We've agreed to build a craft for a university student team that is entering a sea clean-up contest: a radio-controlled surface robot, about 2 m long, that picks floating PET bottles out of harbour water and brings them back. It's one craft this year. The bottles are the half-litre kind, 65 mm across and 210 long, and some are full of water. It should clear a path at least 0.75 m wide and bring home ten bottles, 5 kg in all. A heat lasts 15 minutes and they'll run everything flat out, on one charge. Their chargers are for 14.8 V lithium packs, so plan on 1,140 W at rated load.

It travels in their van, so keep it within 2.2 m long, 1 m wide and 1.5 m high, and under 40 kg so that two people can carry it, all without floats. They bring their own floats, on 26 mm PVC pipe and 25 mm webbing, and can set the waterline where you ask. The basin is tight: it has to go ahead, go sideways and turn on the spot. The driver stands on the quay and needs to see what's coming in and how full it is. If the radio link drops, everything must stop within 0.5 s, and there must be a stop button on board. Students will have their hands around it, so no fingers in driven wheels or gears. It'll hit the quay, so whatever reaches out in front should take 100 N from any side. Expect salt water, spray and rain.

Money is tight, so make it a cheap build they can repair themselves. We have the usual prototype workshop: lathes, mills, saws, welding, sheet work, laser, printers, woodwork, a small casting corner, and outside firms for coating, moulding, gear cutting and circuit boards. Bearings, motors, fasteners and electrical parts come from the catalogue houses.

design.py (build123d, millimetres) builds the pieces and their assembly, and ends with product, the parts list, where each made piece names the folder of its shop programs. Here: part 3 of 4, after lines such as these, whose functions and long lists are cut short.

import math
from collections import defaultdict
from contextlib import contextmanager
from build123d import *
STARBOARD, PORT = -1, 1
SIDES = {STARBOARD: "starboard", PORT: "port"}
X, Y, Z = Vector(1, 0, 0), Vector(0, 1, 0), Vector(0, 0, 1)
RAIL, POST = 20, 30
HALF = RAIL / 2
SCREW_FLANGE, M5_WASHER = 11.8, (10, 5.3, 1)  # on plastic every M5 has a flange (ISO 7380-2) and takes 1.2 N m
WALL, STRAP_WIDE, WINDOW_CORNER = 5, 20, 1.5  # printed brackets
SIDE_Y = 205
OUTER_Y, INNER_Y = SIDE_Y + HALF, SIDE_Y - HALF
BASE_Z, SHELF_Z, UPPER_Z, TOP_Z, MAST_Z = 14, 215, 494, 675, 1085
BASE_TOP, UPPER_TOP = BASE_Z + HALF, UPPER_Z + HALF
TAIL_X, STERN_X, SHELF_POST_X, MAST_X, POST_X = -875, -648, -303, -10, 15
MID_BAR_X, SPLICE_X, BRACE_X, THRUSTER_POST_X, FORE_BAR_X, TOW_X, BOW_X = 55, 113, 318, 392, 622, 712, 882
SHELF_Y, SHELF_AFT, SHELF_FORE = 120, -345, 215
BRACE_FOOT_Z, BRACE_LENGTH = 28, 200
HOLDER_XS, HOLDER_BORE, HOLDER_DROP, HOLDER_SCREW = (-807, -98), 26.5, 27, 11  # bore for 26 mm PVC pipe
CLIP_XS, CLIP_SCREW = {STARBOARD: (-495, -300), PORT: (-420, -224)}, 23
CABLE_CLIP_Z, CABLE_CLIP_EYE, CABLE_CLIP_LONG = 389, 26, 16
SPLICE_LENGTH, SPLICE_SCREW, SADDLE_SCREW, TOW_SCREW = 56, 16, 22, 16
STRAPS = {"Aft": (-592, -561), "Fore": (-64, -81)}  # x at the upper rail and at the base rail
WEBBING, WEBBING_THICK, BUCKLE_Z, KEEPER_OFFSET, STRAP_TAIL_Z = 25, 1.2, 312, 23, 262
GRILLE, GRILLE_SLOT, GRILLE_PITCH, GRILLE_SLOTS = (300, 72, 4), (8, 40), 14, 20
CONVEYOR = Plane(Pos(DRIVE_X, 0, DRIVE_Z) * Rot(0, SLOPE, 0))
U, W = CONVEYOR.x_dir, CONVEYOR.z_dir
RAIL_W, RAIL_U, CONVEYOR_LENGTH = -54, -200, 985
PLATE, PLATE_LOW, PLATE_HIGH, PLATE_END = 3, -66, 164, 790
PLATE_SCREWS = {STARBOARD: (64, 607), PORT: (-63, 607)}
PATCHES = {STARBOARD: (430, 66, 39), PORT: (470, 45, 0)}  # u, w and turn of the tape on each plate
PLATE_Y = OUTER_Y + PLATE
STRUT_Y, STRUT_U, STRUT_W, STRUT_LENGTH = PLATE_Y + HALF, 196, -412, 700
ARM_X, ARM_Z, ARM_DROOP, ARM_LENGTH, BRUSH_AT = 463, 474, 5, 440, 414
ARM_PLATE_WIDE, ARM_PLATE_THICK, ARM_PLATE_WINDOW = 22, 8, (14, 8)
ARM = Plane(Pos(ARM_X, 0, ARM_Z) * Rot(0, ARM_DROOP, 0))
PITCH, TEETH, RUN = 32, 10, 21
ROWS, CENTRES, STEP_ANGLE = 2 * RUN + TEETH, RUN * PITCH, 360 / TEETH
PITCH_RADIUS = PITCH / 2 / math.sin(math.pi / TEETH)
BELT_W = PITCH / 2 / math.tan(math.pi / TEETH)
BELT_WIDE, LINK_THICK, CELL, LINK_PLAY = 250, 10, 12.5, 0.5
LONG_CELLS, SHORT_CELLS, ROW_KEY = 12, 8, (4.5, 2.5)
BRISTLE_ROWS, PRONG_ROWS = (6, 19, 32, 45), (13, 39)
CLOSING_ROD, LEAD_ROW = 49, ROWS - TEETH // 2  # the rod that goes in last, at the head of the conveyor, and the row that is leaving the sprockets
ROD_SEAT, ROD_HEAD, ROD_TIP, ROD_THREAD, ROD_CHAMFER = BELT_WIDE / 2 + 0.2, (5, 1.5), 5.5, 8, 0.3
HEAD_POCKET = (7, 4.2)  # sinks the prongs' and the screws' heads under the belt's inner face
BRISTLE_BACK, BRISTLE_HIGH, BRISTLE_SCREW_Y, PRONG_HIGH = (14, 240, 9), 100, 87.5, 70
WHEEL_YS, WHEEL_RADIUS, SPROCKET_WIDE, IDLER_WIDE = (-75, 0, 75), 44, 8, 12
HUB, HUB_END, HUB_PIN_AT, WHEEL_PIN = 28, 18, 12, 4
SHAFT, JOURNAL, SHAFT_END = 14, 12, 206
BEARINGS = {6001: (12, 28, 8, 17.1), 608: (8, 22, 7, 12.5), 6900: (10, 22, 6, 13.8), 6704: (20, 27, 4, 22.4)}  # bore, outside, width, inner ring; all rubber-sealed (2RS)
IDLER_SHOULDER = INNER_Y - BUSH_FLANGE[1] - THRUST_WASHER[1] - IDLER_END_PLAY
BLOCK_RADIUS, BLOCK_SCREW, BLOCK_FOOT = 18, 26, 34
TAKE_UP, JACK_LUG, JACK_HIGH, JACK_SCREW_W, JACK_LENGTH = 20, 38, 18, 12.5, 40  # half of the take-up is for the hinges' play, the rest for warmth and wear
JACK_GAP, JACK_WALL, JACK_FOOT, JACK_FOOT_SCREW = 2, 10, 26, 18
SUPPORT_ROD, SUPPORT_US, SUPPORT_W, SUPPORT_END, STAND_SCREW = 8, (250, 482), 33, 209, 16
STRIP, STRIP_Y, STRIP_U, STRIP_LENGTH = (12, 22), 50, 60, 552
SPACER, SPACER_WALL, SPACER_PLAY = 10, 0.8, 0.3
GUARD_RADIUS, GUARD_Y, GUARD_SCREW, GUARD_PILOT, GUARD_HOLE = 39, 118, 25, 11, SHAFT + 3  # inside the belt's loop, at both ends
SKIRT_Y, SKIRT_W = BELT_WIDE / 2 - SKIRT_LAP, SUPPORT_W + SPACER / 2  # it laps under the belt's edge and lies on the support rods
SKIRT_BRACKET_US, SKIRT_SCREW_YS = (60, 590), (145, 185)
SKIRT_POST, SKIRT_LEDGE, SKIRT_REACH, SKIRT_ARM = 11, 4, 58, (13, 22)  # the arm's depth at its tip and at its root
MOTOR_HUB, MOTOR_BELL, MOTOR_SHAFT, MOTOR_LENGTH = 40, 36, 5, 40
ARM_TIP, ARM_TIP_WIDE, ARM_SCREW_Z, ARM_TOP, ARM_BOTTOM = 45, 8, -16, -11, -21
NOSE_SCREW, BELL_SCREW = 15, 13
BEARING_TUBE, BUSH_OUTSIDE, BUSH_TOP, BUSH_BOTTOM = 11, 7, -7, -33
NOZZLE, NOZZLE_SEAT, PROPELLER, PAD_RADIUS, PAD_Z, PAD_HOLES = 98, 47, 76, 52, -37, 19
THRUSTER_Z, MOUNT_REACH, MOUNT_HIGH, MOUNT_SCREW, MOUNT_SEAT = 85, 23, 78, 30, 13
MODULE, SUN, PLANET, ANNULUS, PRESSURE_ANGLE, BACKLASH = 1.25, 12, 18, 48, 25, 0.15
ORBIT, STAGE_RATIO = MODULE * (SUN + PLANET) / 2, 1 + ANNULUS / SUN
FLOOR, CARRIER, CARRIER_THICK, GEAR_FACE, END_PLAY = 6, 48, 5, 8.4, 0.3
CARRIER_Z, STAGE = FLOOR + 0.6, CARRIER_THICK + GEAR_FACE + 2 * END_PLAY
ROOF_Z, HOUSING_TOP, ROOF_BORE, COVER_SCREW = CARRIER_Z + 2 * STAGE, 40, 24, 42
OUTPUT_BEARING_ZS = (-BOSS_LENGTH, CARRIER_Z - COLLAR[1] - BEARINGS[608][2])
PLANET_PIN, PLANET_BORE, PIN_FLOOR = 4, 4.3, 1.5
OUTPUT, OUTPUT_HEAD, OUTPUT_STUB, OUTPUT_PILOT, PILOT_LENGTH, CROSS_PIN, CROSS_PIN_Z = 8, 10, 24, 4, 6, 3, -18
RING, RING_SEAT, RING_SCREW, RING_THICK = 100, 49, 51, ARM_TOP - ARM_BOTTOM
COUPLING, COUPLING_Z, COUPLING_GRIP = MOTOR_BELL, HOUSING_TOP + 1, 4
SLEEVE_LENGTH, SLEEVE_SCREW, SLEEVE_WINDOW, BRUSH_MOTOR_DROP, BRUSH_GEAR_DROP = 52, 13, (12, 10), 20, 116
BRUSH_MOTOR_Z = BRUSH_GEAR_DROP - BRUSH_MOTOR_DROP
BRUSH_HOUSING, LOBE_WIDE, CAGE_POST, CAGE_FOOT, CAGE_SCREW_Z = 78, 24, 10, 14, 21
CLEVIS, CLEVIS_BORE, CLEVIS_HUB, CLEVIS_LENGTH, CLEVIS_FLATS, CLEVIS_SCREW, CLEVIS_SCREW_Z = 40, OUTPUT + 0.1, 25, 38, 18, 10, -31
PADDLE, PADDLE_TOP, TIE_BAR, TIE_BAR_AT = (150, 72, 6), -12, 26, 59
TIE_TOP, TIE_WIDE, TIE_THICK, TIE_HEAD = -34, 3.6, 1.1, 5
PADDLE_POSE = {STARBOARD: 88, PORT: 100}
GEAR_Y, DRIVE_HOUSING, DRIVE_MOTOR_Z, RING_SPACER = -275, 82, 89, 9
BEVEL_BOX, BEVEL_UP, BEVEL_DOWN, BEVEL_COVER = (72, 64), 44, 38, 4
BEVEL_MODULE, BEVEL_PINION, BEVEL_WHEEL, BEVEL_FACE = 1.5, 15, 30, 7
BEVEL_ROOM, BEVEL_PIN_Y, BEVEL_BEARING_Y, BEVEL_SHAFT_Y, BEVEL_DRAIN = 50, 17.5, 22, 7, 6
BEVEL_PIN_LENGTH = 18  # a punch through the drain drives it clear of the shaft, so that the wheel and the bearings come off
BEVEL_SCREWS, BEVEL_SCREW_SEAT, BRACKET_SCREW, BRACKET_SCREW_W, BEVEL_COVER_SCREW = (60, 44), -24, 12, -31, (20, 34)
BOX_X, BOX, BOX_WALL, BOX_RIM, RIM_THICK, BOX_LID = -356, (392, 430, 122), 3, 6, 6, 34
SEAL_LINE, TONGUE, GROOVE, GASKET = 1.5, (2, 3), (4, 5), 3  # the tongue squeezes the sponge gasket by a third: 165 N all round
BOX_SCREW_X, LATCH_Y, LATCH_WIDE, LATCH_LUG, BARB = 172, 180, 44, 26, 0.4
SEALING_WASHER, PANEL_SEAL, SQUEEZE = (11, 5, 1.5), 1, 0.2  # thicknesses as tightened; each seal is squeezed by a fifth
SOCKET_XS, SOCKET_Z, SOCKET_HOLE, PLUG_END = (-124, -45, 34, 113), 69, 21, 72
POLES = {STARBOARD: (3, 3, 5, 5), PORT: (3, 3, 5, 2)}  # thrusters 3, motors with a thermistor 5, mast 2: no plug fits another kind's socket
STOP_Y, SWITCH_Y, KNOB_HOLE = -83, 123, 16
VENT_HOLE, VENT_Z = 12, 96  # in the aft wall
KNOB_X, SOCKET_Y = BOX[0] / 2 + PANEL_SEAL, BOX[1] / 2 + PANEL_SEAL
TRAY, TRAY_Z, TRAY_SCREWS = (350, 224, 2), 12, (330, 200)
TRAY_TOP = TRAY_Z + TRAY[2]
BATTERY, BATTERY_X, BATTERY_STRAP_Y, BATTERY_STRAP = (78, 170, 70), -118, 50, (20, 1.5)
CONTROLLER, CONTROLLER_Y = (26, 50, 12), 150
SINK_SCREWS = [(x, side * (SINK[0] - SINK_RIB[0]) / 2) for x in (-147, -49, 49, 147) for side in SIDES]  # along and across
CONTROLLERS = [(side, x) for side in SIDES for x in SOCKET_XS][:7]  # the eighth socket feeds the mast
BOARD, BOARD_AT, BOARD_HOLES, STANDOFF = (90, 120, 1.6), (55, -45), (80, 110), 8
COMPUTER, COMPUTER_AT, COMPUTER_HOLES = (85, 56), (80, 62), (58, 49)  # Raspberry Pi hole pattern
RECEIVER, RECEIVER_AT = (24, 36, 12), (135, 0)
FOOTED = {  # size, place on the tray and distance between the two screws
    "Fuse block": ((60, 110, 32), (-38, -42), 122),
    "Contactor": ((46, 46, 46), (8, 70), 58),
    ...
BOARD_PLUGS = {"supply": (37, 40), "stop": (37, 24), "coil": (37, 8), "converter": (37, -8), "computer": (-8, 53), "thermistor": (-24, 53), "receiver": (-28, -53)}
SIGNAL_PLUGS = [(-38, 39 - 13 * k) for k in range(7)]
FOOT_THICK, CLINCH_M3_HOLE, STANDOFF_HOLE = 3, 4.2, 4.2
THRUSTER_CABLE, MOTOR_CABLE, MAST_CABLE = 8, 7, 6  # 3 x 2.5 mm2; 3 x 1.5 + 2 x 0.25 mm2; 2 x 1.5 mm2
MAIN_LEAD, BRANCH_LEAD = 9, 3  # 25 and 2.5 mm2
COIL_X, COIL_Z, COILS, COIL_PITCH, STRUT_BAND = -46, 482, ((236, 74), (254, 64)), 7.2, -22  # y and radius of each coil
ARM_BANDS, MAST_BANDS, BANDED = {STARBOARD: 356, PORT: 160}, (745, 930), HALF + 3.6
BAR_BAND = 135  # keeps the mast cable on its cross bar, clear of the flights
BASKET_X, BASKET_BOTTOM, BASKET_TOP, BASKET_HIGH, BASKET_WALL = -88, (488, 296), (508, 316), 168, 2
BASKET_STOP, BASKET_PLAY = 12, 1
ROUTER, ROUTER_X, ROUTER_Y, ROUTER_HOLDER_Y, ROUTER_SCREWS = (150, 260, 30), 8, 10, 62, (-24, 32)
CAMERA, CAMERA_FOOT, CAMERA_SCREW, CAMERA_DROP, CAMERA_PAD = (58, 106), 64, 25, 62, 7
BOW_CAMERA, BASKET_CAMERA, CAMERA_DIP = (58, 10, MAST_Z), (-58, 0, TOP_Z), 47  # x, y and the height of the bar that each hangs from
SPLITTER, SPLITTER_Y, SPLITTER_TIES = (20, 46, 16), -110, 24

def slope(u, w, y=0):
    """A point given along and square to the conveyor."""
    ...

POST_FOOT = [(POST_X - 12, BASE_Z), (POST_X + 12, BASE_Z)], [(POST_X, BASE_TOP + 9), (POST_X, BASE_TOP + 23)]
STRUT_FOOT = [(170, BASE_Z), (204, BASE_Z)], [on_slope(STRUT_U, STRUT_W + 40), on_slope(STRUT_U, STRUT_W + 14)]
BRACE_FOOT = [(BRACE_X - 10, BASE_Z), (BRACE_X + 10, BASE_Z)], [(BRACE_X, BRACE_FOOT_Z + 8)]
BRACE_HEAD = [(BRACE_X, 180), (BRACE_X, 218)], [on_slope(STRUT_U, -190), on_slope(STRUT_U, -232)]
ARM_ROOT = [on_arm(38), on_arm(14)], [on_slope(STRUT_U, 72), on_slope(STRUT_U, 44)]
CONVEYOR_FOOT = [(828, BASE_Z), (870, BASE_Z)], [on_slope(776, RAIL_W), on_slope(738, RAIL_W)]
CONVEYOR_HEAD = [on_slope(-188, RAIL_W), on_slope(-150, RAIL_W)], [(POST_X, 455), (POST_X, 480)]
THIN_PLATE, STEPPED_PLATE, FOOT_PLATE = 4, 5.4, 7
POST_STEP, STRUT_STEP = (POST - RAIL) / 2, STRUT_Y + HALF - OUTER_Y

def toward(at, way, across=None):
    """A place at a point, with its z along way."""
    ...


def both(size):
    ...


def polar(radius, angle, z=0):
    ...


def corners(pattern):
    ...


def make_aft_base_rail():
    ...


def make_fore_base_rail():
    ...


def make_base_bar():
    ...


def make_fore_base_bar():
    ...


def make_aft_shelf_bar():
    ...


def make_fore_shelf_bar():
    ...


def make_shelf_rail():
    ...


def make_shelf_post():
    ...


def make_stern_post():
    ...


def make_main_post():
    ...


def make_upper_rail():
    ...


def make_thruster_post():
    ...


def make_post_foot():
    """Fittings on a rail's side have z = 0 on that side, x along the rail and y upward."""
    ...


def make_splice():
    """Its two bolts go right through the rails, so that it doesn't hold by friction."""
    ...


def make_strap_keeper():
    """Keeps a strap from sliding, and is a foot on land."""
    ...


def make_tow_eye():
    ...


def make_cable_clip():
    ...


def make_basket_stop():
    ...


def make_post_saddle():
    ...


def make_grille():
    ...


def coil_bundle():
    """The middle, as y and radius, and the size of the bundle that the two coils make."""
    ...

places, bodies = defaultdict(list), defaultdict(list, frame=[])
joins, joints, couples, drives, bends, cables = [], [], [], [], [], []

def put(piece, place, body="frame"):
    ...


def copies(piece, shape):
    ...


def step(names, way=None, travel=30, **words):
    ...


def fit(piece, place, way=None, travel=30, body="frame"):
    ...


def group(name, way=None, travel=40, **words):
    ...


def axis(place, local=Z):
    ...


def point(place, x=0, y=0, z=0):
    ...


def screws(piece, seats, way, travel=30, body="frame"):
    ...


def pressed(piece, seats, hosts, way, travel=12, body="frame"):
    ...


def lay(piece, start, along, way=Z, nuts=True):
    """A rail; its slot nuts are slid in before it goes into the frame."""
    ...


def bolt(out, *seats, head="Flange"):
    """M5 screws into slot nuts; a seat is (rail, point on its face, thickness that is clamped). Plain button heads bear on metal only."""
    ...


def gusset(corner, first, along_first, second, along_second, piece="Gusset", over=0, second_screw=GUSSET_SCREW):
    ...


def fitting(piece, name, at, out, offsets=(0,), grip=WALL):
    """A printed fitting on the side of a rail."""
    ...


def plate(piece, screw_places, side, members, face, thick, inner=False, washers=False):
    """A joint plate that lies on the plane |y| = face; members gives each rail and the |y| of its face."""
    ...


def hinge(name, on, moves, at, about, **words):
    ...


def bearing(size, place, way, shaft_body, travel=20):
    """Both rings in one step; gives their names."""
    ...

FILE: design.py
def build_frame():
    r = {}
    for side in SIDES:
        y = side * SIDE_Y
        r["aft", side] = lay("Aft base rail", (STERN_X - HALF, y, BASE_Z), X, Z if side == PORT else None)
        if side == STARBOARD:
            for x in (STERN_X, MID_BAR_X):
                lay("Base bar", (x, -INNER_Y, BASE_Z), Y, nuts=False)
        screws("Button screw M5x35", [(x, side * OUTER_Y, BASE_Z) for x in (STERN_X, MID_BAR_X)], Y * side, 40)
        r["fore", side] = lay("Fore base rail", (SPLICE_X, y, BASE_Z), X)
        at = Vector(SPLICE_X, side * OUTER_Y, BASE_Z)
        fit("Splice", toward(at, Y * side, X * -side), Y * side)
        for piece, y, way in (("Flange screw M5x35", OUTER_Y + WALL, side), ("Washer M5", INNER_Y, -side), ("Lock nut M5", INNER_Y - M5_WASHER[2], -side)):
            screws(piece, [(SPLICE_X + x, side * y, BASE_Z) for x in both(2 * SPLICE_SCREW)], Y * way, 40)
    lay("Fore base bar", (FORE_BAR_X, -INNER_Y, BASE_Z), Y, nuts=False)
    for side in SIDES:
        y, out, aft, fore = side * SIDE_Y, Y * side, r["aft", side], r["fore", side]
        screws("Button screw M5x35", [(FORE_BAR_X, side * OUTER_Y, BASE_Z)], out, 40)
        for _, x in STRAPS.values():
            fitting("Strap keeper", aft, Vector(x + KEEPER_OFFSET, side * OUTER_Y, BASE_Z), out)
        fitting("Tow eye", fore, Vector(TOW_X, side * INNER_Y, BASE_Z), -out, both(2 * TOW_SCREW))
        r["stern", side] = lay("Stern post", (STERN_X, y, BASE_TOP), Z)
        gusset(Vector(STERN_X + HALF, y, BASE_TOP), aft, X, r["stern", side], Z)
        r["shelf", side] = lay("Shelf post", (SHELF_POST_X, y, BASE_TOP), Z)
        gusset(Vector(SHELF_POST_X + HALF, y, BASE_TOP), aft, X, r["shelf", side], Z)
        main = r["main", side] = lay("Main post", (POST_X, y, BASE_TOP), Z)
        for way in (-X, X):
            gusset(Vector(POST_X, y, BASE_TOP) + way * POST / 2, aft, way, main, Z)
        fit("Post foot", toward((POST_X, side * OUTER_Y, BASE_Z), out, X * -side), out)
        bolt(out, *[(aft, (x, side * OUTER_Y, z), POST_STEP + STEPPED_PLATE) for x, z in POST_FOOT[0]], *[(main, (x, side * (OUTER_Y + POST_STEP), z), STEPPED_PLATE) for x, z in POST_FOOT[1]])
        at = Vector(POST_X + POST / 2, y, CABLE_CLIP_Z)
        fit("Cable clip", toward(at, X, out), X)
        bolt(X, (main, at, WALL))
        r["thruster", side] = lay("Thruster post", (THRUSTER_POST_X, side * (INNER_Y - HALF), BASE_Z - HALF), Z)
        at = Vector(THRUSTER_POST_X, side * INNER_Y, BASE_Z)
        fitting("Post saddle", fore, at, -out, both(2 * SADDLE_SCREW))
        bolt(-out, (r["thruster", side], at - out * RAIL, WALL))
    for piece, x, post, reach in (("Aft shelf bar", SHELF_POST_X, "shelf", INNER_Y), ("Fore shelf bar", POST_X, "main", SIDE_Y - POST / 2)):
        bar = lay(piece, (x, -reach, SHELF_Z), Y, X)
        for side in SIDES:
            gusset(Vector(x, side * reach, SHELF_Z - HALF), bar, Y * -side, r[post, side], -Z)
    for side in SIDES:
        r["basket", side] = lay("Shelf rail", (SHELF_AFT, side * SHELF_Y, SHELF_Z + RAIL), X)
        bolt(-Z, *[(r["basket", side], (x, side * SHELF_Y, SHELF_Z + HALF), RAIL) for x in (SHELF_POST_X, POST_X)], head="Button")
        for x in both(BASKET_BOTTOM[0] + 2 * BASKET_PLAY + BASKET_STOP):
            at = Vector(BASKET_X + x, side * SHELF_Y, SHELF_Z + RAIL + HALF)
            fit("Basket stop", Pos(at), Z)
            bolt(Z, (r["basket", side], at, WALL))
    fit("Grille", toward((SHELF_FORE, 0, SHELF_Z + RAIL), X, Y), X)
    screws("Flange screw M5x16", [(SHELF_FORE + GRILLE[2], y, SHELF_Z + RAIL) for y in both(2 * SHELF_Y)], X)
    for side in SIDES:
        y, out = side * SIDE_Y, Y * side
        upper = r["upper", side] = lay("Upper rail", (TAIL_X, y, UPPER_Z), X)
        gusset(Vector(POST_X - POST / 2, y, UPPER_Z - HALF), upper, -X, r["main", side], -Z)
        gusset(Vector(STERN_X + HALF, y, UPPER_Z - HALF), upper, X, r["stern", side], -Z)
        for x in HOLDER_XS:
            fitting("Pipe holder", upper, Vector(x, side * OUTER_Y, UPPER_Z), out, both(2 * HOLDER_SCREW))
        for x in CLIP_XS[side]:
            at = Vector(x + CLIP_SCREW, side * OUTER_Y, UPPER_Z)
            fit("Box clip", toward(at + out * WALL * (side == STARBOARD), Y, -X), out)
            bolt(out, (upper, at, WALL))
        for key, piece, x in (("top", "Top post", STERN_X), ("mast", "Mast post", MAST_X)):
            r[key, side] = lay(piece, (x, y, UPPER_TOP), Z)
            gusset(Vector(x - HALF, y, UPPER_TOP), upper, -X, r[key, side], Z, "Black gusset")
    for x, z, post in ((STERN_X, TOP_Z, "top"), (MAST_X, TOP_Z, "mast"), (MAST_X, MAST_Z, "mast")):
        bar = r["bar", x, z] = lay("Cross bar", (x, -INNER_Y, z), Y, X)
        for side in SIDES:
            gusset(Vector(x, side * INNER_Y, z - HALF), bar, Y * -side, r[post, side], -Z, "Black gusset")
    return r


def belt_pin(k):
    """Hinge k as (u, w); hinge 0 is on the drive sprocket, just past the top run."""
    k = (k - 1) % ROWS
    if k >= ROWS // 2:
        u, w = belt_pin(k + 1 - ROWS // 2)
        return CENTRES - u, -w
    if k < RUN:
        return (k + 0.5) * PITCH, BELT_W
    turn = math.radians((k - RUN + 0.5) * STEP_ANGLE)
    return CENTRES + PITCH_RADIUS * math.sin(turn), PITCH_RADIUS * math.cos(turn)


def belt_bend(k):
    return STEP_ANGLE if (k - 1) % (ROWS // 2) >= RUN else 0


def belt_pose(rows):
    """The belt's hinges when the sprockets have drawn it on by so many rows."""
    pose = {f"belt hinge {k}": belt_bend(k - rows) - belt_bend(k) for k in range(ROWS) if k != LEAD_ROW}
    return pose | {"belt on sprocket": rows * STEP_ANGLE}

def build_shafts():
    """Both shafts with their wheels, bearings and blocks, and between them the wear strips and the guards."""
    shafts = {}
    for body, shaft, wheel, u in (("drive shaft", "Drive shaft", "Sprocket", 0), ("idler shaft", "Idler shaft", "Idler wheel", CENTRES)):
        place = toward(slope(u, 0), Y, -U)
        with group(body + " with wheels", W if u else None):
            shafts[u] = fit(shaft, place, body=body)
            for y in WHEEL_YS:
                name = fit(wheel, place * Pos(0, 0, y), Y, SHAFT_END - y + 10, body)
                pressed("Spring pin 4x24", [toward(slope(u, -12, y + HUB_PIN_AT), W)], [shafts[u], name], W, 30, body)
    with group("wear strips", W):
        step([put("Support rod", toward(slope(u, SUPPORT_W), Y)) for u in SUPPORT_US])
        step([put("Inner spacer", toward(slope(u, SUPPORT_W), Y)) for u in SUPPORT_US], Y, SUPPORT_END + STRIP_Y)
        for side in SIDES:
            fit("Wear strip", Location(CONVEYOR) * Pos(STRIP_U, side * STRIP_Y, SUPPORT_W), Y * side, SUPPORT_END)
            step([put("Outer spacer", toward(slope(u, SUPPORT_W, side * (STRIP_Y + STRIP[0] / 2 + INNER_Y) / 2), Y)) for u in SUPPORT_US], Y * side, SUPPORT_END)
        for u, way in ((0, U), (CENTRES, -U)):
            fit("Guard wall", toward(slope(u, 0) + way * STRIP_U, W, way), -way)
            screws("Tapping screw 2.9x13", [slope(u, SUPPORT_W, y) + way * (STRIP_U - WALL) for y in both(2 * STRIP_Y)], -way)
    for side in SIDES:
        out = Y * side
        for piece, u, way in (("Guard cheek", 0, U), ("Idler cheek", CENTRES, -U)):
            fit(piece, toward(slope(u, 0, side * GUARD_Y), out, way), out, 160)
            screws("Tapping screw 2.9x13", [slope(u, w, side * (GUARD_Y + THIN_PLATE)) + way * STRIP_U for w in both(2 * GUARD_SCREW)], out)
        place = toward(slope(0, 0, side * SIDE_Y), -out, U * side)
        outer, inner = bearing(6001, place * Pos(0, 0, HALF - BEARINGS[6001][2]), out, "drive shaft", 90)
        joins.extend([[inner, shafts[0], "press"], [outer, fit("Pillow block", place, out, 90), "glue"]])
        fit("Slot cover", toward(slope(CENTRES, 0, side * (GUARD_Y + THIN_PLATE + SPACER_PLAY)), out), out, 90, "idler shaft")
        fit("Thrust washer", toward(slope(CENTRES, 0, side * IDLER_SHOULDER), out), out, body="idler shaft")
        place = toward(slope(CENTRES, 0, side * SIDE_Y), -out, U * side)
        with group(f"{SIDES[side]} idler block", out):
            pressed("Idler bush", [place * Pos(0, 0, HALF)], [fit("Idler block", place)], -out)
        step([put("Rod stand", toward(slope(u, SUPPORT_W, side * SIDE_Y), -out, U * side)) for u in SUPPORT_US], out, 20)
    hinge("conveyor", "frame", "drive shaft", slope(0, 0), -Y)
    hinge("idler", "frame", "idler shaft", slope(CENTRES, 0), -Y)  # the belt turns it
    return shafts[0]


def belt_rod(k):
    at, body = slope(*belt_pin(k)), f"belt row {k + 1}"
    fit("Hinge rod", toward(at, Y), -Y, BELT_WIDE + 10, body)
    screws("Lock nut M3", [at + Y * ROD_SEAT], Y, 10, body)


def build_belt():
    """Linked row by row on the bench, drawn round the sprockets, and closed by a last rod with the idler slack."""
    with group("belt", in_place="wound"):
        for k in [(CLOSING_ROD + n) % ROWS for n in range(ROWS)]:
            start, end = slope(*belt_pin(k)), slope(*belt_pin(k + 1))
            along = (end - start).normalized()
            out, body = along.cross(Y), f"belt row {k + 1}"
            place = toward(start, out, along)
            pair, seam = (("Long", "Short"), LONG_CELLS) if k % 2 else (("Short", "Long"), SHORT_CELLS)
            with group(body, out if k != CLOSING_ROD else None):
                modules = [fit(pair[0] + " belt module", place * Pos(0, -BELT_WIDE / 2, 0), body=body),
                           fit(pair[1] + " belt module", place * Pos(PITCH, BELT_WIDE / 2, 0) * Rot(0, 0, 180), Y, 10, body)]
                if k in BRISTLE_ROWS:
                    fit("Bristle strip", place * Pos(PITCH / 2, 0, LINK_THICK / 2), out, body=body)
                    screws("Tapping screw 2.9x13", [point(place, PITCH / 2, y, HEAD_POCKET[1] - LINK_THICK / 2) for y in both(2 * BRISTLE_SCREW_Y)], -out, body=body)
            if k in PRONG_ROWS:
                for cell in range(1, LONG_CELLS + SHORT_CELLS, 2):
                    name = put("Prong", place * Pos(PITCH / 2, cell * CELL - BELT_WIDE / 2, LINK_THICK / 2), body)
                    joins.append([name, modules[cell > seam], "tie"])
                step(bodies[body][2:], in_place="tied")
            if k != CLOSING_ROD:
                belt_rod(k)
    belt_rod(CLOSING_ROD)
    hinge("belt on sprocket", "frame", f"belt row {LEAD_ROW + 1}", slope(0, 0), -Y, range=[-180, 0], limp=True)
    for k in [(LEAD_ROW + n) % ROWS for n in range(1, ROWS)]:
        hinge(f"belt hinge {k}", f"belt row {k or ROWS}", f"belt row {k + 1}", slope(*belt_pin(k)), Y, range=[-90 - belt_bend(k), 90 - belt_bend(k)], limp=True)


def motor(place, rotor_body, dry=False):
    kind, bush = ("Dry motor", "bearing") if dry else ("Motor", "bush")
    base, stator = put(kind + " base", place), put(kind + " stator", place)
    bushes = [put(f"{kind} {bush}", place * at) for at in (Pos(0, 0, BUSH_TOP), Pos(0, 0, BUSH_BOTTOM) * Rot(180, 0, 0))]
    rotor, collar = put(kind + " rotor", place, rotor_body), put(kind + " collar", place * Pos(0, 0, BUSH_TOP + 1), rotor_body)
    step([base, stator, *bushes, rotor, collar])
    return [stator, rotor]


def arm_screws(place, piece, radius):
    for angle in range(0, 360, 90):
        screws(piece, [point(place, *polar(radius, angle, ARM_SCREW_Z))], axis(place, polar(1, angle)), 12)


def nose(place, piece="Nose cone"):
    fit(piece, place, axis(place))
    screws("Cap screw M3x10", [point(place, 0, y, 4) for y in both(2 * NOSE_SCREW)], axis(place))


def reducer(name, place, kind, output_turn=0):
    """From the cover up: output shaft and bearings, both planetary stages, and the housing over them. Gives the housing, the shaft, the first planets and the ring for the sun.
    The upper bearing is pressed onto the shaft on the bench, the lower one once the shaft is in the cover; both times the anvil stands under the shaft's head."""
    up, output = axis(place), name + " output"
    cover, housing = fit(kind + " cover", place), put(kind + " housing", place)
    lower_seat, upper_seat = (place * Pos(0, 0, z) for z in OUTPUT_BEARING_ZS)
    last = None
    for stage, piece, body in ((2, "Output carrier", output), (1, "Sun carrier", name + " carrier")):
        seat = place * Pos(0, 0, CARRIER_Z + STAGE * (2 - stage))
        with group(f"{name} carrier {stage}", up, 60):
            carrier = fit(piece, seat, body=body)
            pins = step([put("Dowel 4x12", seat * Pos(polar(ORBIT, a, 0 if stage == 2 else PIN_FLOOR)), body) for a in (0, 120, 240)], up, 14)
            joins.extend([pin, carrier, "press" if stage == 2 else "glue"] for pin in pins)
            if stage == 2:
                shaft = pressed("Output shaft", [place * Rot(0, 0, output_turn)], [carrier], -up, 20, body)[0]
                upper = bearing(608, upper_seat, -up, output, 40)
        if stage == 2:
            for outer, inner in (upper, bearing(608, lower_seat, -up, output)):
                joins.extend([[outer, cover, "glue"], [inner, shaft, "press"]])
        else:
            hinge(body, "frame", body, seat.position, up)
            couples.append({"follows": body, "drive": name, "ratio": STAGE_RATIO, "between": [carrier, last[0]], "planet": True})
        last = []
        for k in range(3):
            wheel, at = f"{name} planet {stage}.{k + 1}", seat * Rot(0, 0, 120 * k) * Pos(ORBIT, 0, CARRIER_THICK + END_PLAY)
            last.append(put("Planet", at, wheel))
            hinge(wheel, body, wheel, at.position, up)
            couples.append({"follows": wheel, "drive": name if stage == 2 else body, "ratio": -ANNULUS / PLANET, "between": [last[-1], housing], "planet": True})
        step(last, up, 40)
    with group(name + " housing", up):
        step(housing)
        outer, inner = bearing(6704, place * Pos(0, 0, ROOF_Z), -up, name + " rotor", 40)
        guard = fit(kind + " bell guard", place * Pos(0, 0, HOUSING_TOP), up)
        joins.extend([[outer, housing, "glue"], [guard, housing, "glue"]])
        if kind == "Drive":
            pressed("Insert M4", [toward(point(place, x, y, FLOOR), -up) for x, y in corners(BEVEL_SCREWS)], [housing], -up)
    return housing, shaft, last, inner


def geared_motor(name, place, motor_z, sun_piece, planets, sun_ring, ring_screw):
    """The motor with its sun and its ring, set down on the reducer; the sun's bearing centres it before the ring is screwed tight."""
    at, up, body = place * Pos(0, 0, motor_z), axis(place), name + " rotor"
    with group(name + " motor", up):
        pair = motor(at, body, dry=True)
        sun = fit(sun_piece, place, -up, body=body)
        screws("Cap screw M3x8", [point(at, x, 0, -MOTOR_LENGTH - COUPLING_GRIP) for x in both(2 * BELL_SCREW)], -up, body=body)
        fit("Motor ring", at * Pos(0, 0, ARM_BOTTOM), -up, 60)
        arm_screws(at, "Cap screw M3x10", RING_SEAT)
    joins.append([sun_ring, sun, "press"])
    screws(ring_screw, [point(at, *polar(RING_SCREW, a, ARM_TOP)) for a in range(45, 360, 90)], up, 50)
    hinge(body, "frame", body, at.position, up)
    couples.append({"follows": body, "drive": name + " carrier", "ratio": STAGE_RATIO, "between": [sun, planets[0]], "planet": True})
    return at, pair


def build_conveyor_drive(conveyor_rail, shaft):
    apex = Location(CONVEYOR) * Pos(0, GEAR_Y, 0)
    bracket = fit("Drive bracket", toward(slope(0, RAIL_W, -OUTER_Y), -Y, U), -Y)
    bolt(-Y, *[(conveyor_rail, slope(u, RAIL_W, -OUTER_Y), WALL) for u in both(2 * BLOCK_SCREW)])
    pressed("Insert M4", [toward(point(apex, u, BEVEL_BOX[1] / 2, BRACKET_SCREW_W), -Y) for u in both(2 * BRACKET_SCREW)], [bracket], -Y)
    with group("bevel box", -Y):
        box = fit("Bevel box", apex)
        outer, inner = bearing(6900, toward(point(apex, y=BEVEL_BEARING_Y), Y), -Y, "drive shaft", 70)
    joins.extend([[outer, box, "glue"], [inner, shaft, "press"]])
    wheel = fit("Bevel wheel", toward(apex.position, Y, -U), -Y, 60, "drive shaft")
    pressed(f"Spring pin 4x{BEVEL_PIN_LENGTH}", [toward(point(apex, 0, BEVEL_PIN_Y, -BEVEL_PIN_LENGTH / 2), W)], [shaft, wheel], -W, 55, "drive shaft")
    fit("Bevel cover", apex, -Y)
    screws("Cap screw M4x70", [point(apex, u, -BEVEL_BOX[1] / 2, BRACKET_SCREW_W) for u in both(2 * BRACKET_SCREW)], -Y, 75)
    screws("Tapping screw 2.9x13", [point(apex, u, -BEVEL_BOX[1] / 2, BEVEL_COVER_SCREW[1]) for u in both(2 * BEVEL_COVER_SCREW[0])], -Y)
    place, name = apex * Pos(0, 0, BEVEL_UP), "conveyor reducer"
    with group(name, W):
        housing, output, planets, sun_ring = reducer(name, place, "Drive")
        pinion = fit("Bevel pinion", apex, -W, body=name + " output")
        pressed("Spring pin 3x16", [toward(point(place, 0, -8, CROSS_PIN_Z), Y)], [output, pinion], Y, 20, name + " output")
        pressed("Insert M3", [place * Pos(polar(RING_SCREW, a, HOUSING_TOP)) for a in range(45, 360, 90)], [housing], W)
        step([put("Ring spacer", place * Pos(polar(RING_SCREW, a))) for a in range(45, 360, 90)], W)
        at, pair = geared_motor(name, place, DRIVE_MOTOR_Z, "Drive sun", planets, sun_ring, "Cap screw M3x45")
        nose(at, "Motor cap")
    screws("Cap screw M4x80", [point(apex, x, y, BEVEL_SCREW_SEAT) for x, y in corners(BEVEL_SCREWS)], -W, 100)
    hinge(name, "frame", name + " output", place.position, W)
    couples.insert(0, {"follows": name, "drive": "conveyor", "ratio": BEVEL_WHEEL / BEVEL_PINION, "between": [pinion, wheel]})
    drives.append({"joint": "conveyor", "by": pair, "rated": 3, "peak": 6, "speed": 180})
    return at


def build_brush(side, arm):
    name, centre = SIDES[side] + " brush", Location(ARM) * Pos(BRUSH_AT, side * STRUT_Y, 0)
    place, up, body = centre * Pos(0, 0, -BRUSH_GEAR_DROP), ARM.z_dir, name + " output"
    turn, seat = place * Rot(0, 0, PADDLE_POSE[side]), RING_SCREW - CAGE_POST / 2
    with group(name, ARM.x_dir, SLEEVE_LENGTH + 5):
        housing, output, planets, sun_ring = reducer(name, place, "Brush", PADDLE_POSE[side] + 90)
        screws("Tapping screw 2.9x13", [point(place, *polar(COVER_SCREW, a)) for a in range(45, 360, 90)], -up)
        for angle in range(45, 360, 90):
            out, post_place = axis(place, polar(1, angle)), place * Rot(0, 0, angle) * Pos(RING_SCREW, 0, 0)
            pressed("Insert M3", [toward(point(place, *polar(seat, angle, CAGE_SCREW_Z)), out)], [housing], out)
            post = fit("Cage post", post_place, out)
            screws("Cap screw M3x16", [point(post_place, CAGE_POST / 2, 0, CAGE_SCREW_Z)], out)
            pressed("Insert M3", [post_place * Pos(0, 0, BRUSH_MOTOR_Z + ARM_BOTTOM)], [post], up)
        at, pair = geared_motor(name, place, BRUSH_MOTOR_Z, "Brush sun", planets, sun_ring, "Cap screw M3x16")
        fit("Arm sleeve", centre, up)
        screws("Cap screw M3x10", [point(at, 0, y, WALL) for y in both(2 * NOSE_SCREW)], up, 40)
        clevis, across = fit("Clevis", turn, -up, body=body), axis(turn, Y)
        pressed("Spring pin 3x30", [toward(point(turn, -15, 0, CROSS_PIN_Z), axis(turn, X))], [output, clevis], axis(turn, X), 40, body)
        paddle = fit("Paddle", turn * Rot(90, 0, 0), -up, body=body)
        screws("Cap screw M4x25", [point(turn, x, CLEVIS_FLATS / 2, CLEVIS_SCREW_Z) for x in both(2 * CLEVIS_SCREW)], across, body=body)
        screws("Lock nut M4", [point(turn, x, -CLEVIS_FLATS / 2, CLEVIS_SCREW_Z) for x in both(2 * CLEVIS_SCREW)], -across, body=body)
        joins.append([paddle, clevis, "clamp"])
        for tuft in step([put("Tuft", turn * Rot(0, 0, end) * Pos(TIE_BAR_AT, 0, TIE_TOP), body) for end in (0, 180)], in_place="tied"):
            joins.append([tuft, paddle, "tie"])
            bends.extend([tuft, other] for other in (f"Side plate {SIDES[side]}-1", "Bristle strip-2"))
    for way in (-1, 1):
        bolt(Y * way, *[(arm, point(centre, x, way * HALF), WALL) for x in both(2 * SLEEVE_SCREW)])
    hinge(name, "frame", body, place.position, up)
    drives.append({"joint": name, "by": pair, "rated": 2, "peak": 4, "speed": 720})
    return at


def build_thruster(name, post, at, out, ahead, side):
    """out points from the post to the thruster, ahead from its tail to its nose."""
    out, ahead, body = out.normalized(), ahead.normalized(), name + " rotor"
    place = toward(at + out * (MOUNT_REACH + PAD_RADIUS) - ahead * PAD_Z, ahead, -out)
    mount = toward(at, Z, out.rotate(Axis.Z, -45))
    with group(name, out):
        pair = motor(place, body)
        fit("Propeller " + SIDES[side], place, -ahead, body=body)
        screws("Cap screw M3x8", [point(place, x, 0, -MOTOR_LENGTH - 3) for x in both(2 * BELL_SCREW)], -ahead, body=body)
        fit("Nozzle", place, -ahead, 50)
        arm_screws(place, "Cap screw M3x8", NOZZLE_SEAT)
        nose(place)
        fit("Thruster mount", mount, -out)
        screws("Cap screw M3x16", [point(place, PAD_RADIUS + MOUNT_REACH - MOUNT_SEAT, y, PAD_Z + z) for y, z in corners((PAD_HOLES, PAD_HOLES))], -out)
    for way in (axis(mount, X), axis(mount, Y)):
        bolt(way, *[(post, at + way * HALF + Z * z, WALL) for z in both(2 * MOUNT_SCREW)])
    hinge(name, "frame", body, place.position, ahead)
    drives.append({"joint": name, "by": pair, "rated": 0.3, "peak": 0.5, "speed": 18000})
    return place


def build_conveyor(r):
    for side in SIDES:
        name = r["slope", side] = lay("Conveyor rail", slope(RAIL_U, RAIL_W, side * SIDE_Y), U, W)
        plate("Conveyor head " + SIDES[side], CONVEYOR_HEAD, side, [(name, OUTER_Y), (r["main", side], OUTER_Y + POST_STEP)], OUTER_Y + POST_STEP, STEPPED_PLATE)
        plate("Conveyor head " + SIDES[-side], CONVEYOR_HEAD, side, [(name, INNER_Y), (r["main", side], INNER_Y - POST_STEP)], INNER_Y - POST_STEP, STEPPED_PLATE, inner=True)
        plate("Conveyor inner foot", CONVEYOR_FOOT, side, [(r["fore", side], INNER_Y), (name, INNER_Y)], INNER_Y, WALL, inner=True)
        for at in [slope(u, RAIL_W, side * INNER_Y) for u in SKIRT_BRACKET_US]:
            fit("Skirt bracket", toward(at, Y * -side, U * side), W)
            bolt(Y * -side, (name, at, SKIRT_POST))
    with group("shafts", W, 260):
        shaft = build_shafts()
    for side in SIDES:
        jack = Location(CONVEYOR) * Pos(CENTRES - JACK_LUG - JACK_GAP, side * SIDE_Y, RAIL_W + HALF)
        with group(SIDES[side] + " jack", W):
            pressed("Insert M4", [toward(point(jack, z=JACK_SCREW_W), U)], [fit("Jack block", jack)], U)
        seats = [u + x for u in (0, CENTRES) for x in both(2 * BLOCK_SCREW)] + [u + x for u in SUPPORT_US for x in both(2 * STAND_SCREW)]
        bolt(W, *[(r["slope", side], at, WALL) for at in [slope(u, RAIL_W + HALF, side * SIDE_Y) for u in seats] + [point(jack, -JACK_FOOT_SCREW)]])
        with group(SIDES[side] + " jack screw", -U, JACK_LENGTH):
            fit("Jack screw", toward(point(jack, JACK_GAP - JACK_LENGTH, 0, JACK_SCREW_W), -U))
            fit("Lock nut M4", toward(point(jack, -JACK_WALL, 0, JACK_SCREW_W), -U, Y), U)
        fit("Skirt", toward(slope(0, SKIRT_W + PLATE * (side == STARBOARD), side * SKIRT_Y), W * side, U), W)
        screws("Tapping screw 2.9x13", [slope(u, SKIRT_W + PLATE, side * y) for u in SKIRT_BRACKET_US for y in SKIRT_SCREW_YS], W)
    build_belt()
    for side in SIDES:
        out, name, fore = Y * side, r["slope", side], r["fore", side]
        sheet = fit("Side plate " + SIDES[side], toward(slope(0, 0, max(side * OUTER_Y, side * PLATE_Y)), -Y, U), out, 10)
        bolt(out, *[(name, slope(u, RAIL_W, side * OUTER_Y), PLATE) for u in PLATE_SCREWS[side]])
        u, w, turn = PATCHES[side]
        joins.append([fit("Tape patch", toward(slope(u, w, side * PLATE_Y), out, U.rotate(Axis.Y, -turn)), out), sheet, "glue"])
        plate("Conveyor foot " + SIDES[side], CONVEYOR_FOOT, side, [(fore, OUTER_Y), (name, OUTER_Y)], PLATE_Y, THIN_PLATE)
        face = STRUT_Y + HALF
        strut = r["strut", side] = lay("Strut", slope(STRUT_U, STRUT_W, side * STRUT_Y), W, out)
        gusset(slope(STRUT_U + HALF, RAIL_W, side * PLATE_Y), name, U, strut, out, over=PLATE, second_screw=HALF)
        plate("Strut foot " + SIDES[side], STRUT_FOOT, side, [(fore, OUTER_Y), (strut, face)], face, FOOT_PLATE)
        plate_members = [(lay("Brace", (BRACE_X, side * STRUT_Y, BRACE_FOOT_Z), Z, out), face), (strut, face)]
        plate("Brace foot", BRACE_FOOT, side, [(fore, OUTER_Y), plate_members[0]], face, FOOT_PLATE)
        plate("Brace plate", BRACE_HEAD, side, plate_members, face, WALL)
        plate("Brace plate", BRACE_HEAD, side, [(member, PLATE_Y) for member, _ in plate_members], PLATE_Y, WALL, inner=True)
        r["arm", side] = lay("Brush arm", ARM.origin + out * STRUT_Y, ARM.x_dir, out)
        plate("Arm plate", ARM_ROOT, side, [(r["arm", side], face), (strut, face)], face, ARM_PLATE_THICK, washers=True)
    return build_conveyor_drive(r["slope", STARBOARD], shaft)


def in_box(x, y, z):
    return Vector(BOX_X + x, y, UPPER_TOP + z)


def build_box(r):
    sinks = {}
    with group("box with heat sinks", Z, 220):
        box = fit("Box", Pos(in_box(0, 0, 0)))
        for side in SIDES:
            sinks[side] = fit("Heat sink", toward(in_box(0, side * CONTROLLER_Y, 0), X, Y), -Z)
            joins.append([sinks[side], box, "glue"])  # bedded in polyurethane sealant
            screws("Cap screw M3x8", [in_box(x, side * CONTROLLER_Y + y, BOX_WALL) for x, y in SINK_SCREWS], Z)
    for side, x in CONTROLLERS:
        joins.append([fit("Motor controller", Pos(in_box(x, side * CONTROLLER_Y, 0)), Z, 130), sinks[side], "glue"])  # heat-conducting adhesive
    seats = [(r["upper", side], in_box(x, side * SIDE_Y, 0)) for side in SIDES for x in both(2 * BOX_SCREW_X)]
    step([put("Sealing washer", Pos(at + Z * BOX_WALL)) for _, at in seats], Z)
    bolt(Z, *[(name, at, BOX_WALL + SEALING_WASHER[2]) for name, at in seats])
    with group("tray", Z, 130):
        tray = fit("Tray", Pos(in_box(0, 0, TRAY_Z)))
        for piece, (x, y), pattern, d, length, thick in (("Control board", BOARD_AT, BOARD_HOLES, 3, 8, BOARD[2]), ("Computer", COMPUTER_AT, COMPUTER_HOLES, 2.5, 6, 1.5)):
            pressed(f"Standoff M{d}", [Pos(in_box(x + dx, y + dy, TRAY_Z)) for dx, dy in corners(pattern)], [tray], -Z)
            fit(piece, Pos(in_box(x, y, TRAY_Z + STANDOFF)), Z)
            screws(f"Cap screw M{d}x{length}", [in_box(x + dx, y + dy, TRAY_Z + STANDOFF + thick) for dx, dy in corners(pattern)], Z)
        for piece, (_, (x, y), pitch) in FOOTED.items():
            pressed("Clinch nut", [toward(in_box(x, y + dy, TRAY_Z), -Z) for dy in both(pitch)], [tray], -Z)
            fit(piece, Pos(in_box(x, y, TRAY_TOP)), Z)
            screws("Cap screw M3x8", [in_box(x, y + dy, TRAY_TOP + FOOT_THICK) for dy in both(pitch)], Z)
        joins.append([fit("Receiver", Pos(in_box(*RECEIVER_AT, TRAY_TOP)), Z), tray, "glue"])  # double-sided tape
        battery = fit("Battery", Pos(in_box(BATTERY_X, 0, TRAY_TOP)), Z)
        for name in step([put("Battery strap", Pos(in_box(BATTERY_X, y, TRAY_TOP))) for y in both(2 * BATTERY_STRAP_Y)], in_place="tied"):
            joins.extend([[name, battery, "tie"], [name, tray, "tie"]])
    screws("Tapping screw 2.9x9.5", [in_box(x, y, TRAY_TOP) for x, y in corners(TRAY_SCREWS)], Z)
    for side in SIDES:
        out = Y * side
        seats = [toward(in_box(x, side * SOCKET_Y, SOCKET_Z), out, Z) for x in SOCKET_XS]
        step([put("Socket seal", seat * Pos(0, 0, -PANEL_SEAL)) for seat in seats], out)
        step([put(f"Panel socket {poles}-pole", seat) for seat, poles in zip(seats, POLES[side])], out)
        step([put("Socket nut", seat * Pos(0, 0, -PANEL_SEAL - BOX_WALL - 4)) for seat in seats], -out, 15)
        step([put(f"Plug {poles}-pole", seat) for seat, poles in zip(seats, POLES[side])], out)
    for piece, y in (("Stop button", STOP_Y), ("Main switch", SWITCH_Y)):
        seat = toward(in_box(KNOB_X, y, SOCKET_Z), X)
        fit("Knob seal", seat * Pos(0, 0, -PANEL_SEAL), X, 10)
        fit(piece, seat, X, 35)
        fit("Knob nut", seat * Pos(0, 0, -PANEL_SEAL - BOX_WALL - 4), -X, 30)
    seat = toward(in_box(-KNOB_X, 0, VENT_Z), -X)
    fit("Vent seal", seat * Pos(0, 0, -PANEL_SEAL), -X, 10)
    fit("Vent", seat, -X, 15)
    fit("Vent nut", seat * Pos(0, 0, -PANEL_SEAL - BOX_WALL - 4), X, 15)
    lay("Top rail", (STERN_X + HALF, -SIDE_Y, TOP_Z), X, nuts=False)
    screws("Button screw M5x35", [(STERN_X - HALF, -SIDE_Y, TOP_Z)], -X, 40)
    screws("Button screw M5x35", [(MAST_X + HALF, -SIDE_Y, TOP_Z)], X, 40)
    seam = Pos(in_box(0, 0, BOX[2]))
    with group("lid", path=[[0, 0, TONGUE[1] + 1], [0, 30, 0], [0, 0, 80]]):  # the port side has no top rail: the lid lifts out there for charging
        lid = fit("Box lid", seam)
        joins.append([fit("Box gasket", seam, -Z), lid, "glue"])
    for way in (-X, X):
        for latch in step([put("Box latch", toward(in_box(0, y, BOX[2]) + way * BOX[0] / 2, Z, way)) for y in both(2 * LATCH_Y)], way, 15):
            joins.extend([[latch, box, "snap"], [latch, lid, "snap"]])


def build_mast_head(r):
    bar, front = r["bar", MAST_X, MAST_Z], Vector(MAST_X + HALF, 0, MAST_Z)
    for side in SIDES:
        y = ROUTER_Y + side * ROUTER_HOLDER_Y
        fit("Router holder", Pos(MAST_X, y, MAST_Z), X)
        bolt(X, (bar, front + Y * y, FOOT_PLATE))
    fit("Router", Pos(ROUTER_X, ROUTER_Y, MAST_Z + HALF + WALL), Z)
    screws("Tapping screw 2.9x13", [(MAST_X + x, ROUTER_Y + y, MAST_Z + HALF) for x in ROUTER_SCREWS for y in both(2 * ROUTER_HOLDER_Y)], -Z, 14)
    splitter = fit("Splitter", Pos(MAST_X, SPLITTER_Y, MAST_Z - HALF - SPLITTER[2]), -Z)
    for tie in step([put("Splitter tie", toward((MAST_X, SPLITTER_Y + y, MAST_Z - SPLITTER[2] / 2), Y, Z)) for y in both(SPLITTER_TIES)], in_place="tied"):
        joins.extend([[tie, splitter, "tie"], [tie, bar, "tie"]])
    for piece, (x, y, z), dip, aerial in (("Bow camera bracket", BOW_CAMERA, CAMERA_DIP, 90 - CAMERA_DIP), ("Basket camera bracket", BASKET_CAMERA, 90, 135)):
        at = Vector(MAST_X + HALF, y, z)
        fit(piece, Pos(at), -Z)
        bolt(X, *[(r["bar", MAST_X, z], at + Y * dy, FOOT_PLATE) for dy in both(CAMERA_FOOT - RAIL)])
        stand = Pos(x, y, z - HALF - CAMERA_PAD) * Rot(0, 0, 180 * (x < MAST_X))
        head = toward(point(stand, z=-CAMERA_DROP), X.rotate(Axis.Y, dip), Z.rotate(Axis.Y, dip))
        aerials = [put("Camera antenna", toward(point(head, 0, 0, 26) + Y * side * CAMERA[0] / 2, Y * side, X.rotate(Axis.Y, -aerial))) for side in SIDES]
        step([put("Camera stand", stand), put("Camera body", head), put("Camera face", head), *aerials], -Z)
        step([put("Tapping screw 2.9x13", toward(point(stand, *polar(CAMERA_SCREW, a, -6)), -Z)) for a in (0, 120, 240)],
             path=[[0, 0, -14], [math.copysign(50, x), 0, 0], [0, 0, 300]])  # down past the camera's foot, then up into the bracket


def build_basket_and_straps(r):
    basket = put("Basket", Pos(BASKET_X, 0, SHELF_Z + RAIL + HALF))
    step(basket, path=[[0, 0, 10], [-900, 0, 0]])
    joins.extend([basket, r["basket", side], "rests"] for side in SIDES)
    for side in SIDES:
        for name, (top_x, base_x) in STRAPS.items():
            lean = Vector(top_x - base_x, 0, UPPER_Z - BASE_Z)
            at = Vector(base_x, side * (OUTER_Y + WEBBING_THICK), BASE_Z) + lean * ((BUCKLE_Z + 110 * (name == "Fore") - BASE_Z) / lean.Z)
            buckle = fit("Buckle", toward(at, Y * side, lean.cross(Y)), Y * side)
            strap = step(put(name + " float strap", Pos(base_x, side * SIDE_Y, BASE_Z)), in_place="tied")[0]
            joins.extend([[strap, r["aft", side], "tie"], [strap, r["upper", side], "tie"], [buckle, strap, "clamp"]])
        for name, place in ((r["arm", side], toward(ARM.from_local_coords((ARM_BANDS[side], side * STRUT_Y, 0)), ARM.x_dir, Y)), (r["strut", side], toward(slope(STRUT_U, STRUT_BAND, side * STRUT_Y), W, U * -side))):
            joins.append([*step(put("Cable band", place), in_place="tied"), name, "tie"])
        y, radius, _ = coil_bundle()
        _, upper_tie = step([put("Coil tie", toward((COIL_X, side * y, z), X, Y)) for z in (COIL_Z - radius, COIL_Z + radius)], in_place="tied")
        hanger = step(put("Coil hanger", toward((MAST_X, side * SIDE_Y, COIL_Z + radius), Z * side, X)), in_place="tied")[0]
        joins.extend([[hanger, r["mast", side], "tie"], [hanger, upper_tie, "tie"]])
    joins.append([*step(put("Strap tail", Pos(STERN_X, -SIDE_Y, STRAP_TAIL_Z)), in_place="tied"), r["stern", STARBOARD], "tie"])
    for z in MAST_BANDS:
        joins.append([*step(put("Cable band", toward((MAST_X, -SIDE_Y, z), Z, -X)), in_place="tied"), r["mast", STARBOARD], "tie"])
    joins.append([*step(put("Cable band", toward((MAST_X, BAR_BAND, TOP_Z), Y, X)), in_place="tied"), r["bar", MAST_X, TOP_Z], "tie"])


def cable(d, *points, finish="black rubber"):
    """Points along the way; one with a direction is given as (point, direction)."""
    points = [tuple(p) for p in points]
    spots = [Vector(p[0]) if len(p) == 2 else Vector(p) for p in points]
    ways = [Vector(p[1]) if len(p) == 2 else (spots[k + 1] - spots[k]).normalized() + (spots[k] - spots[k - 1]).normalized() for k, p in enumerate(points)]
    cables.append({"d": d, "finish": finish, "through": [["frame", list(at), list(way.normalized())] for at, way in zip(spots, ways)]})


def arch(d, a, b, high, finish="black rubber"):
    """A lead inside the box, from the top of one part to the top of another."""
    across = Vector(b[0] - a[0], b[1] - a[1])
    way, radius = across.normalized(), min(across.length / 2, 30)
    crown = [in_box(a[0], a[1], high) + way * radius] + [in_box(b[0], b[1], high) - way * radius] * (across.length > 2 * radius + 2)
    cable(d, (in_box(*a), Z), (in_box(a[0], a[1], high - radius), Z), *[(at, way) for at in crown], (in_box(b[0], b[1], high - radius), -Z), (in_box(*b), -Z), finish=finish)

def into_motor(place, out):
    """The last two points of a cable that enters a motor's base between two arms."""
    out, up = out.normalized(), axis(place)
    return (place.position + out * 56 + up * 2, -out - up * 0.3), (place.position + out * MOTOR_HUB / 2 - up * 5, -out)


def wire_deck(side, aft, fore, brush, drive):
    def at(x, y, z):
        return x, side * y, z

    def coil(y, radius):
        return [(Vector(at(COIL_X, y + k * COIL_PITCH / 8, COIL_Z)) + Z.rotate(Axis.Y, -45 * k) * -radius, X.rotate(Axis.Y, -45 * k)) for k in range(17)]

    def under_arm(along):
        return ARM.from_local_coords((along, side * STRUT_Y, -BANDED)), ARM.x_dir

    out = Y * side
    plugs = [[(in_box(x, side * (SOCKET_Y + PLUG_END), SOCKET_Z), out), (in_box(x, side * (SOCKET_Y + PLUG_END + 28), SOCKET_Z - 30), -Z)] for x in SOCKET_XS]
    cable(THRUSTER_CABLE, *plugs[0], at(-510, 274, 450), at(-575, 250, 370), at(-606, 250, 260), at(-624, 248, 180), *into_motor(aft, axis(aft, X) + Z))
    lower_tie = at(COIL_X, COILS[1][0] + COIL_PITCH, COIL_Z - COILS[0][1] + (THRUSTER_CABLE - MOTOR_CABLE) / 2), X
    cable(THRUSTER_CABLE, *plugs[1], at(-430, 272, 470), at(-455, 248, 320), at(-375, 245, 253), at(-260, 245, 310), at(-148, 245, 380), lower_tie, at(40, 250, 320), at(100, 250, 265),
          at(230, 256, 255), at(330, 262, 200), *into_motor(fore, axis(fore, X) + Z))
    clip = [(at(POST_X + POST / 2 + x, SIDE_Y + CABLE_CLIP_EYE, CABLE_CLIP_Z), X) for x in (0, CABLE_CLIP_LONG)]
    if side == STARBOARD:
        run = [at(130, 248, 368), at(250, 252, 335), at(335, 254, 326), (slope(STRUT_U, STRUT_BAND, side * (STRUT_Y + BANDED)), W), slope(STRUT_U + 26, 30, side * (STRUT_Y + 15)), under_arm(90)]
    else:
        run = [at(96, 242, 345), at(187, 254, 231), at(327, 262, 185), at(469, 252, 305), at(524, 244, 405), under_arm(ARM_BANDS[PORT] - 10)]
    cable(MOTOR_CABLE, *plugs[2], at(-300, 274, 478), at(-180, 246, 432), *coil(*COILS[0]), *clip, *run, under_arm(BRUSH_AT - 56),
          (point(brush, *polar(MOTOR_HUB / 2, side * 148, -9)), axis(brush, Vector(1, side * 0.25, -0.3))))
    start = [*plugs[3], at(-215, 288, 470), at(-140, 262, 432), *coil(*COILS[1])]
    if side == STARBOARD:
        cable(MOTOR_CABLE, *start, at(40, 280, 450), at(110, 310, 565), at(172, 338, 628), *into_motor(drive, -U - Y))
    else:
        cable(MAST_CABLE, *start, at(25, 262, 470), at(22, 240, 600), at(8, 200, 682), *[(at(MAST_X, end * (BAR_BAND + 5), TOP_Z + 14), -Y) for end in (PORT, STARBOARD)],
              *[(at(MAST_X, BANDED - SIDE_Y, z), Z) for z in (MAST_BANDS[0] - 5, MAST_BANDS[1] + 5)], at(MAST_X, -178, 1015), (at_splitter(0, -1), Y))


def at_splitter(x, end):
    return Vector(MAST_X + x, SPLITTER_Y + end * SPLITTER[1] / 2, MAST_Z - HALF - SPLITTER[2] / 2)


def wire_box():
    red, thin = "red plastic", "white plastic"
    top = {name: (x, y, TRAY_TOP + size[2]) for name, (size, (x, y), _) in FOOTED.items()}
    board = {name: (BOARD_AT[0] + x, BOARD_AT[1] + y, TRAY_Z + STANDOFF + BOARD[2]) for name, (x, y) in [*BOARD_PLUGS.items(), *enumerate(SIGNAL_PLUGS)]}
    battery_top = TRAY_TOP + BATTERY[2]

    def on(name, dx, dy):
        return top[name][0] + dx, top[name][1] + dy, top[name][2]

    arch(MAIN_LEAD, (BATTERY_X - 15, 72, battery_top), on("Main fuse", -4, 18), 115, red)  # no lead stands above the box's rim
    arch(MAIN_LEAD, on("Main fuse", -4, -18), on("Contactor", -8, 12), 92, red)
    arch(MAIN_LEAD, on("Contactor", -8, -12), on("Fuse block", 0, 46), 92, red)
    arch(MAIN_LEAD, (BATTERY_X - 15, -72, battery_top), on("Fuse block", 0, -46), 115)
    arch(2, (BATTERY_X + 20, 0, battery_top), board["thermistor"], 117, thin)
    arch(3, board["coil"], on("Contactor", 12, -12), 92)
    arch(3, board["converter"], on("Converter", 0, 12), 70)
    arch(3, board["computer"], (COMPUTER_AT[0], COMPUTER_AT[1] + 24.5, TRAY_Z + STANDOFF + 10), 70, thin)
    arch(2, board["receiver"], (*RECEIVER_AT, TRAY_TOP + RECEIVER[2]), 62, thin)
    arch(2, on("Fuse block", 20, -46), (board["supply"][0], board["supply"][1] + 2.5, board["supply"][2]), 84)
    back = KNOB_X - 32
    cable(3, (in_box(*board["stop"]), Z), in_box(105, -40, 62), (in_box(back - 20, STOP_Y, SOCKET_Z), X), (in_box(back, STOP_Y, SOCKET_Z), X), finish=red)
    arch(2, on("Main fuse", 8, 18), on("Control fuse", 0, 9), 58, red)  # from the battery's side of the main fuse
    cable(2, (in_box(*on("Control fuse", 0, -9)), Z), in_box(-26, 72, 68), in_box(10, 104, 74), (in_box(back - 40, SWITCH_Y - 3, SOCKET_Z), X), (in_box(back, SWITCH_Y - 3, SOCKET_Z), X), finish=red)
    cable(2, (in_box(*board["supply"]), Z), in_box(96, 30, 70), (in_box(back - 24, SWITCH_Y + 3, SOCKET_Z), X), (in_box(back, SWITCH_Y + 3, SOCKET_Z), X), finish=red)
    for k, (side, x) in enumerate(CONTROLLERS):
        for dy, dx, finish in ((16, -8, red), (28, 0, "black rubber")):
            arch(BRANCH_LEAD, on("Fuse block", -21 + 14 * (k % 4), side * dy), (x + dx, side * (CONTROLLER_Y - 18), CONTROLLER[2]), 101 + 4 * (k % 4), finish)
        arch(2, board[k], (x + 8, side * (CONTROLLER_Y - 18), CONTROLLER[2]), 94 + 3 * k, thin)
        phases = [(BRANCH_LEAD, dx, 0, "black rubber") for dx in (-5, 0, 5)]
        for d, dx, dz, finish in phases + [(2, 0, -5, thin)] * (POLES[side][k % 4] == 5):
            cable(d, (in_box(x + dx, side * (CONTROLLER_Y + 16 - dz), CONTROLLER[2]), Z), (in_box(x + dx, side * (SOCKET_Y - 14), SOCKET_Z + dz), Y * side), finish=finish)
    cable(4, (in_box(*on("Converter", 0, -12)), Z), (in_box(SOCKET_XS[3], -20, 110), Y), (in_box(SOCKET_XS[3], 110, 100), Y - Z * 0.3), (in_box(SOCKET_XS[3], SOCKET_Y - 14, SOCKET_Z), Y))


def wire_mast_head():
    """The splitter shares the mast cable's 12 V between the router and the cameras, which send their video by radio."""
    rear = Vector(ROUTER_X - ROUTER[0] / 2, -20, MAST_Z + 37)
    cable(3, (at_splitter(-6, 1), Y), rear + Vector(8, -38, -50), (rear + Vector(-26, -14, -20), Z), (rear, X))
    post = [((MAST_X + 5, BANDED - SIDE_Y - 1.5, z), -Z) for z in (MAST_BANDS[1] + 5, MAST_BANDS[0] - 5)]  # beside the mast cable, in the same bands
    down = [(-8, -58, 1035), (-2, -150, 985), *post, (8, -150, 690), (8, -110, 658), (-25, -60, 645)]
    for (x, y, z), outlet, run in ((BOW_CAMERA, 6, [(26, -54, 1060)]), (BASKET_CAMERA, 0, down)):
        cable(3, (at_splitter(outlet, 1), Y), *run, ((x, y - CAMERA_FOOT / 2, z - HALF - CAMERA_PAD - 3), Y), finish="white plastic")


def lash():
    """The green lashing cord: a loop hangs under the starboard upper rail's tail, and its spare end is wound round the top rail."""
    def wraps(x, z, turns):
        reach = HALF * math.sqrt(2) + 1.2
        return [(Vector(x + k, -SIDE_Y, z) + (Y * reach).rotate(Axis.X, 45 + 90 * k), Z.rotate(Axis.X, 45 + 90 * k)) for k in range(4 * turns + 1)]

    cable(2.5, *wraps(TAIL_X + 6, UPPER_Z, 1), (TAIL_X + 6, -OUTER_Y - 12, 512), (TAIL_X - 4, -OUTER_Y - 22, 450), (-815, -OUTER_Y - 20, 386), (-745, -OUTER_Y - 6, 435), *wraps(-736, UPPER_Z, 2)[3:], finish="#12903c plastic")
    cable(2.5, *wraps(-522, TOP_Z, 8), finish="#12903c plastic")


def build():
    r = build_frame()
    build_box(r)
    drive = build_conveyor(r)
    for side, name in SIDES.items():
        brush = build_brush(side, r["arm", side])
        aft = build_thruster(name + " aft thruster", r["stern", side], Vector(STERN_X, side * SIDE_Y, THRUSTER_Z), Y * side - X, Y * side + X, side)
        fore = build_thruster(name + " fore thruster", r["thruster", side], Vector(THRUSTER_POST_X, side * (INNER_Y - HALF), THRUSTER_Z), Y * side + X, Y * side - X, side)
        wire_deck(side, aft, fore, brush, drive)
    build_mast_head(r)
    build_basket_and_straps(r)
    wire_box()
    wire_mast_head()
    lash()


def show():
    frames, clock = [], 0
    for rows, seconds in [(-k, 0.15) for k in range(1, 6)] + [(k, 1) for k in range(-4, 1)]:
        clock += seconds
        move = {f"{name} {end} thruster": side * round(360 * clock) * (1 if end == "aft" else -1) for side, name in SIDES.items() for end in ("aft", "fore")}
        move |= {f"{name} brush": -side * round(180 * clock) for side, name in SIDES.items()}
        move |= dict.fromkeys(("conveyor", "idler"), rows * STEP_ANGLE) | belt_pose(rows)
        frames.append({"move": move, "seconds": seconds, "steady": True})
    return frames


if __name__ == "__main__":
    build()
    assembly = Compound(children=[
        *copies("Aft base rail", make_aft_base_rail()),  # Aft base rail
        *copies("Base bar", make_base_bar()),  # Base bar
        *copies("Fore base rail", make_fore_base_rail()),  # Fore base rail
        *copies("Splice", make_splice()),  # Splice
        *copies("Fore base bar", make_fore_base_bar()),  # Fore base bar
        *copies("Strap keeper", make_strap_keeper()),  # Strap keeper
        *copies("Tow eye", make_tow_eye()),  # Tow eye
        *copies("Stern post", make_stern_post()),  # Stern post
        *copies("Shelf post", make_shelf_post()),  # Shelf post
        *copies("Main post", make_main_post()),  # Main post
        *copies("Post foot", make_post_foot()),  # Post foot
        *copies("Cable clip", make_cable_clip()),  # Cable clip
        *copies("Thruster post", make_thruster_post()),  # Thruster post
        *copies("Post saddle", make_post_saddle()),  # Post saddle
        *copies("Aft shelf bar", make_aft_shelf_bar()),  # Aft shelf bar
        *copies("Fore shelf bar", make_fore_shelf_bar()),  # Fore shelf bar
        *copies("Shelf rail", make_shelf_rail()),  # Shelf rail
        *copies("Basket stop", make_basket_stop()),  # Basket stop
        *copies("Grille", make_grille()),  # Grille
        *copies("Upper rail", make_upper_rail()),  # Upper rail
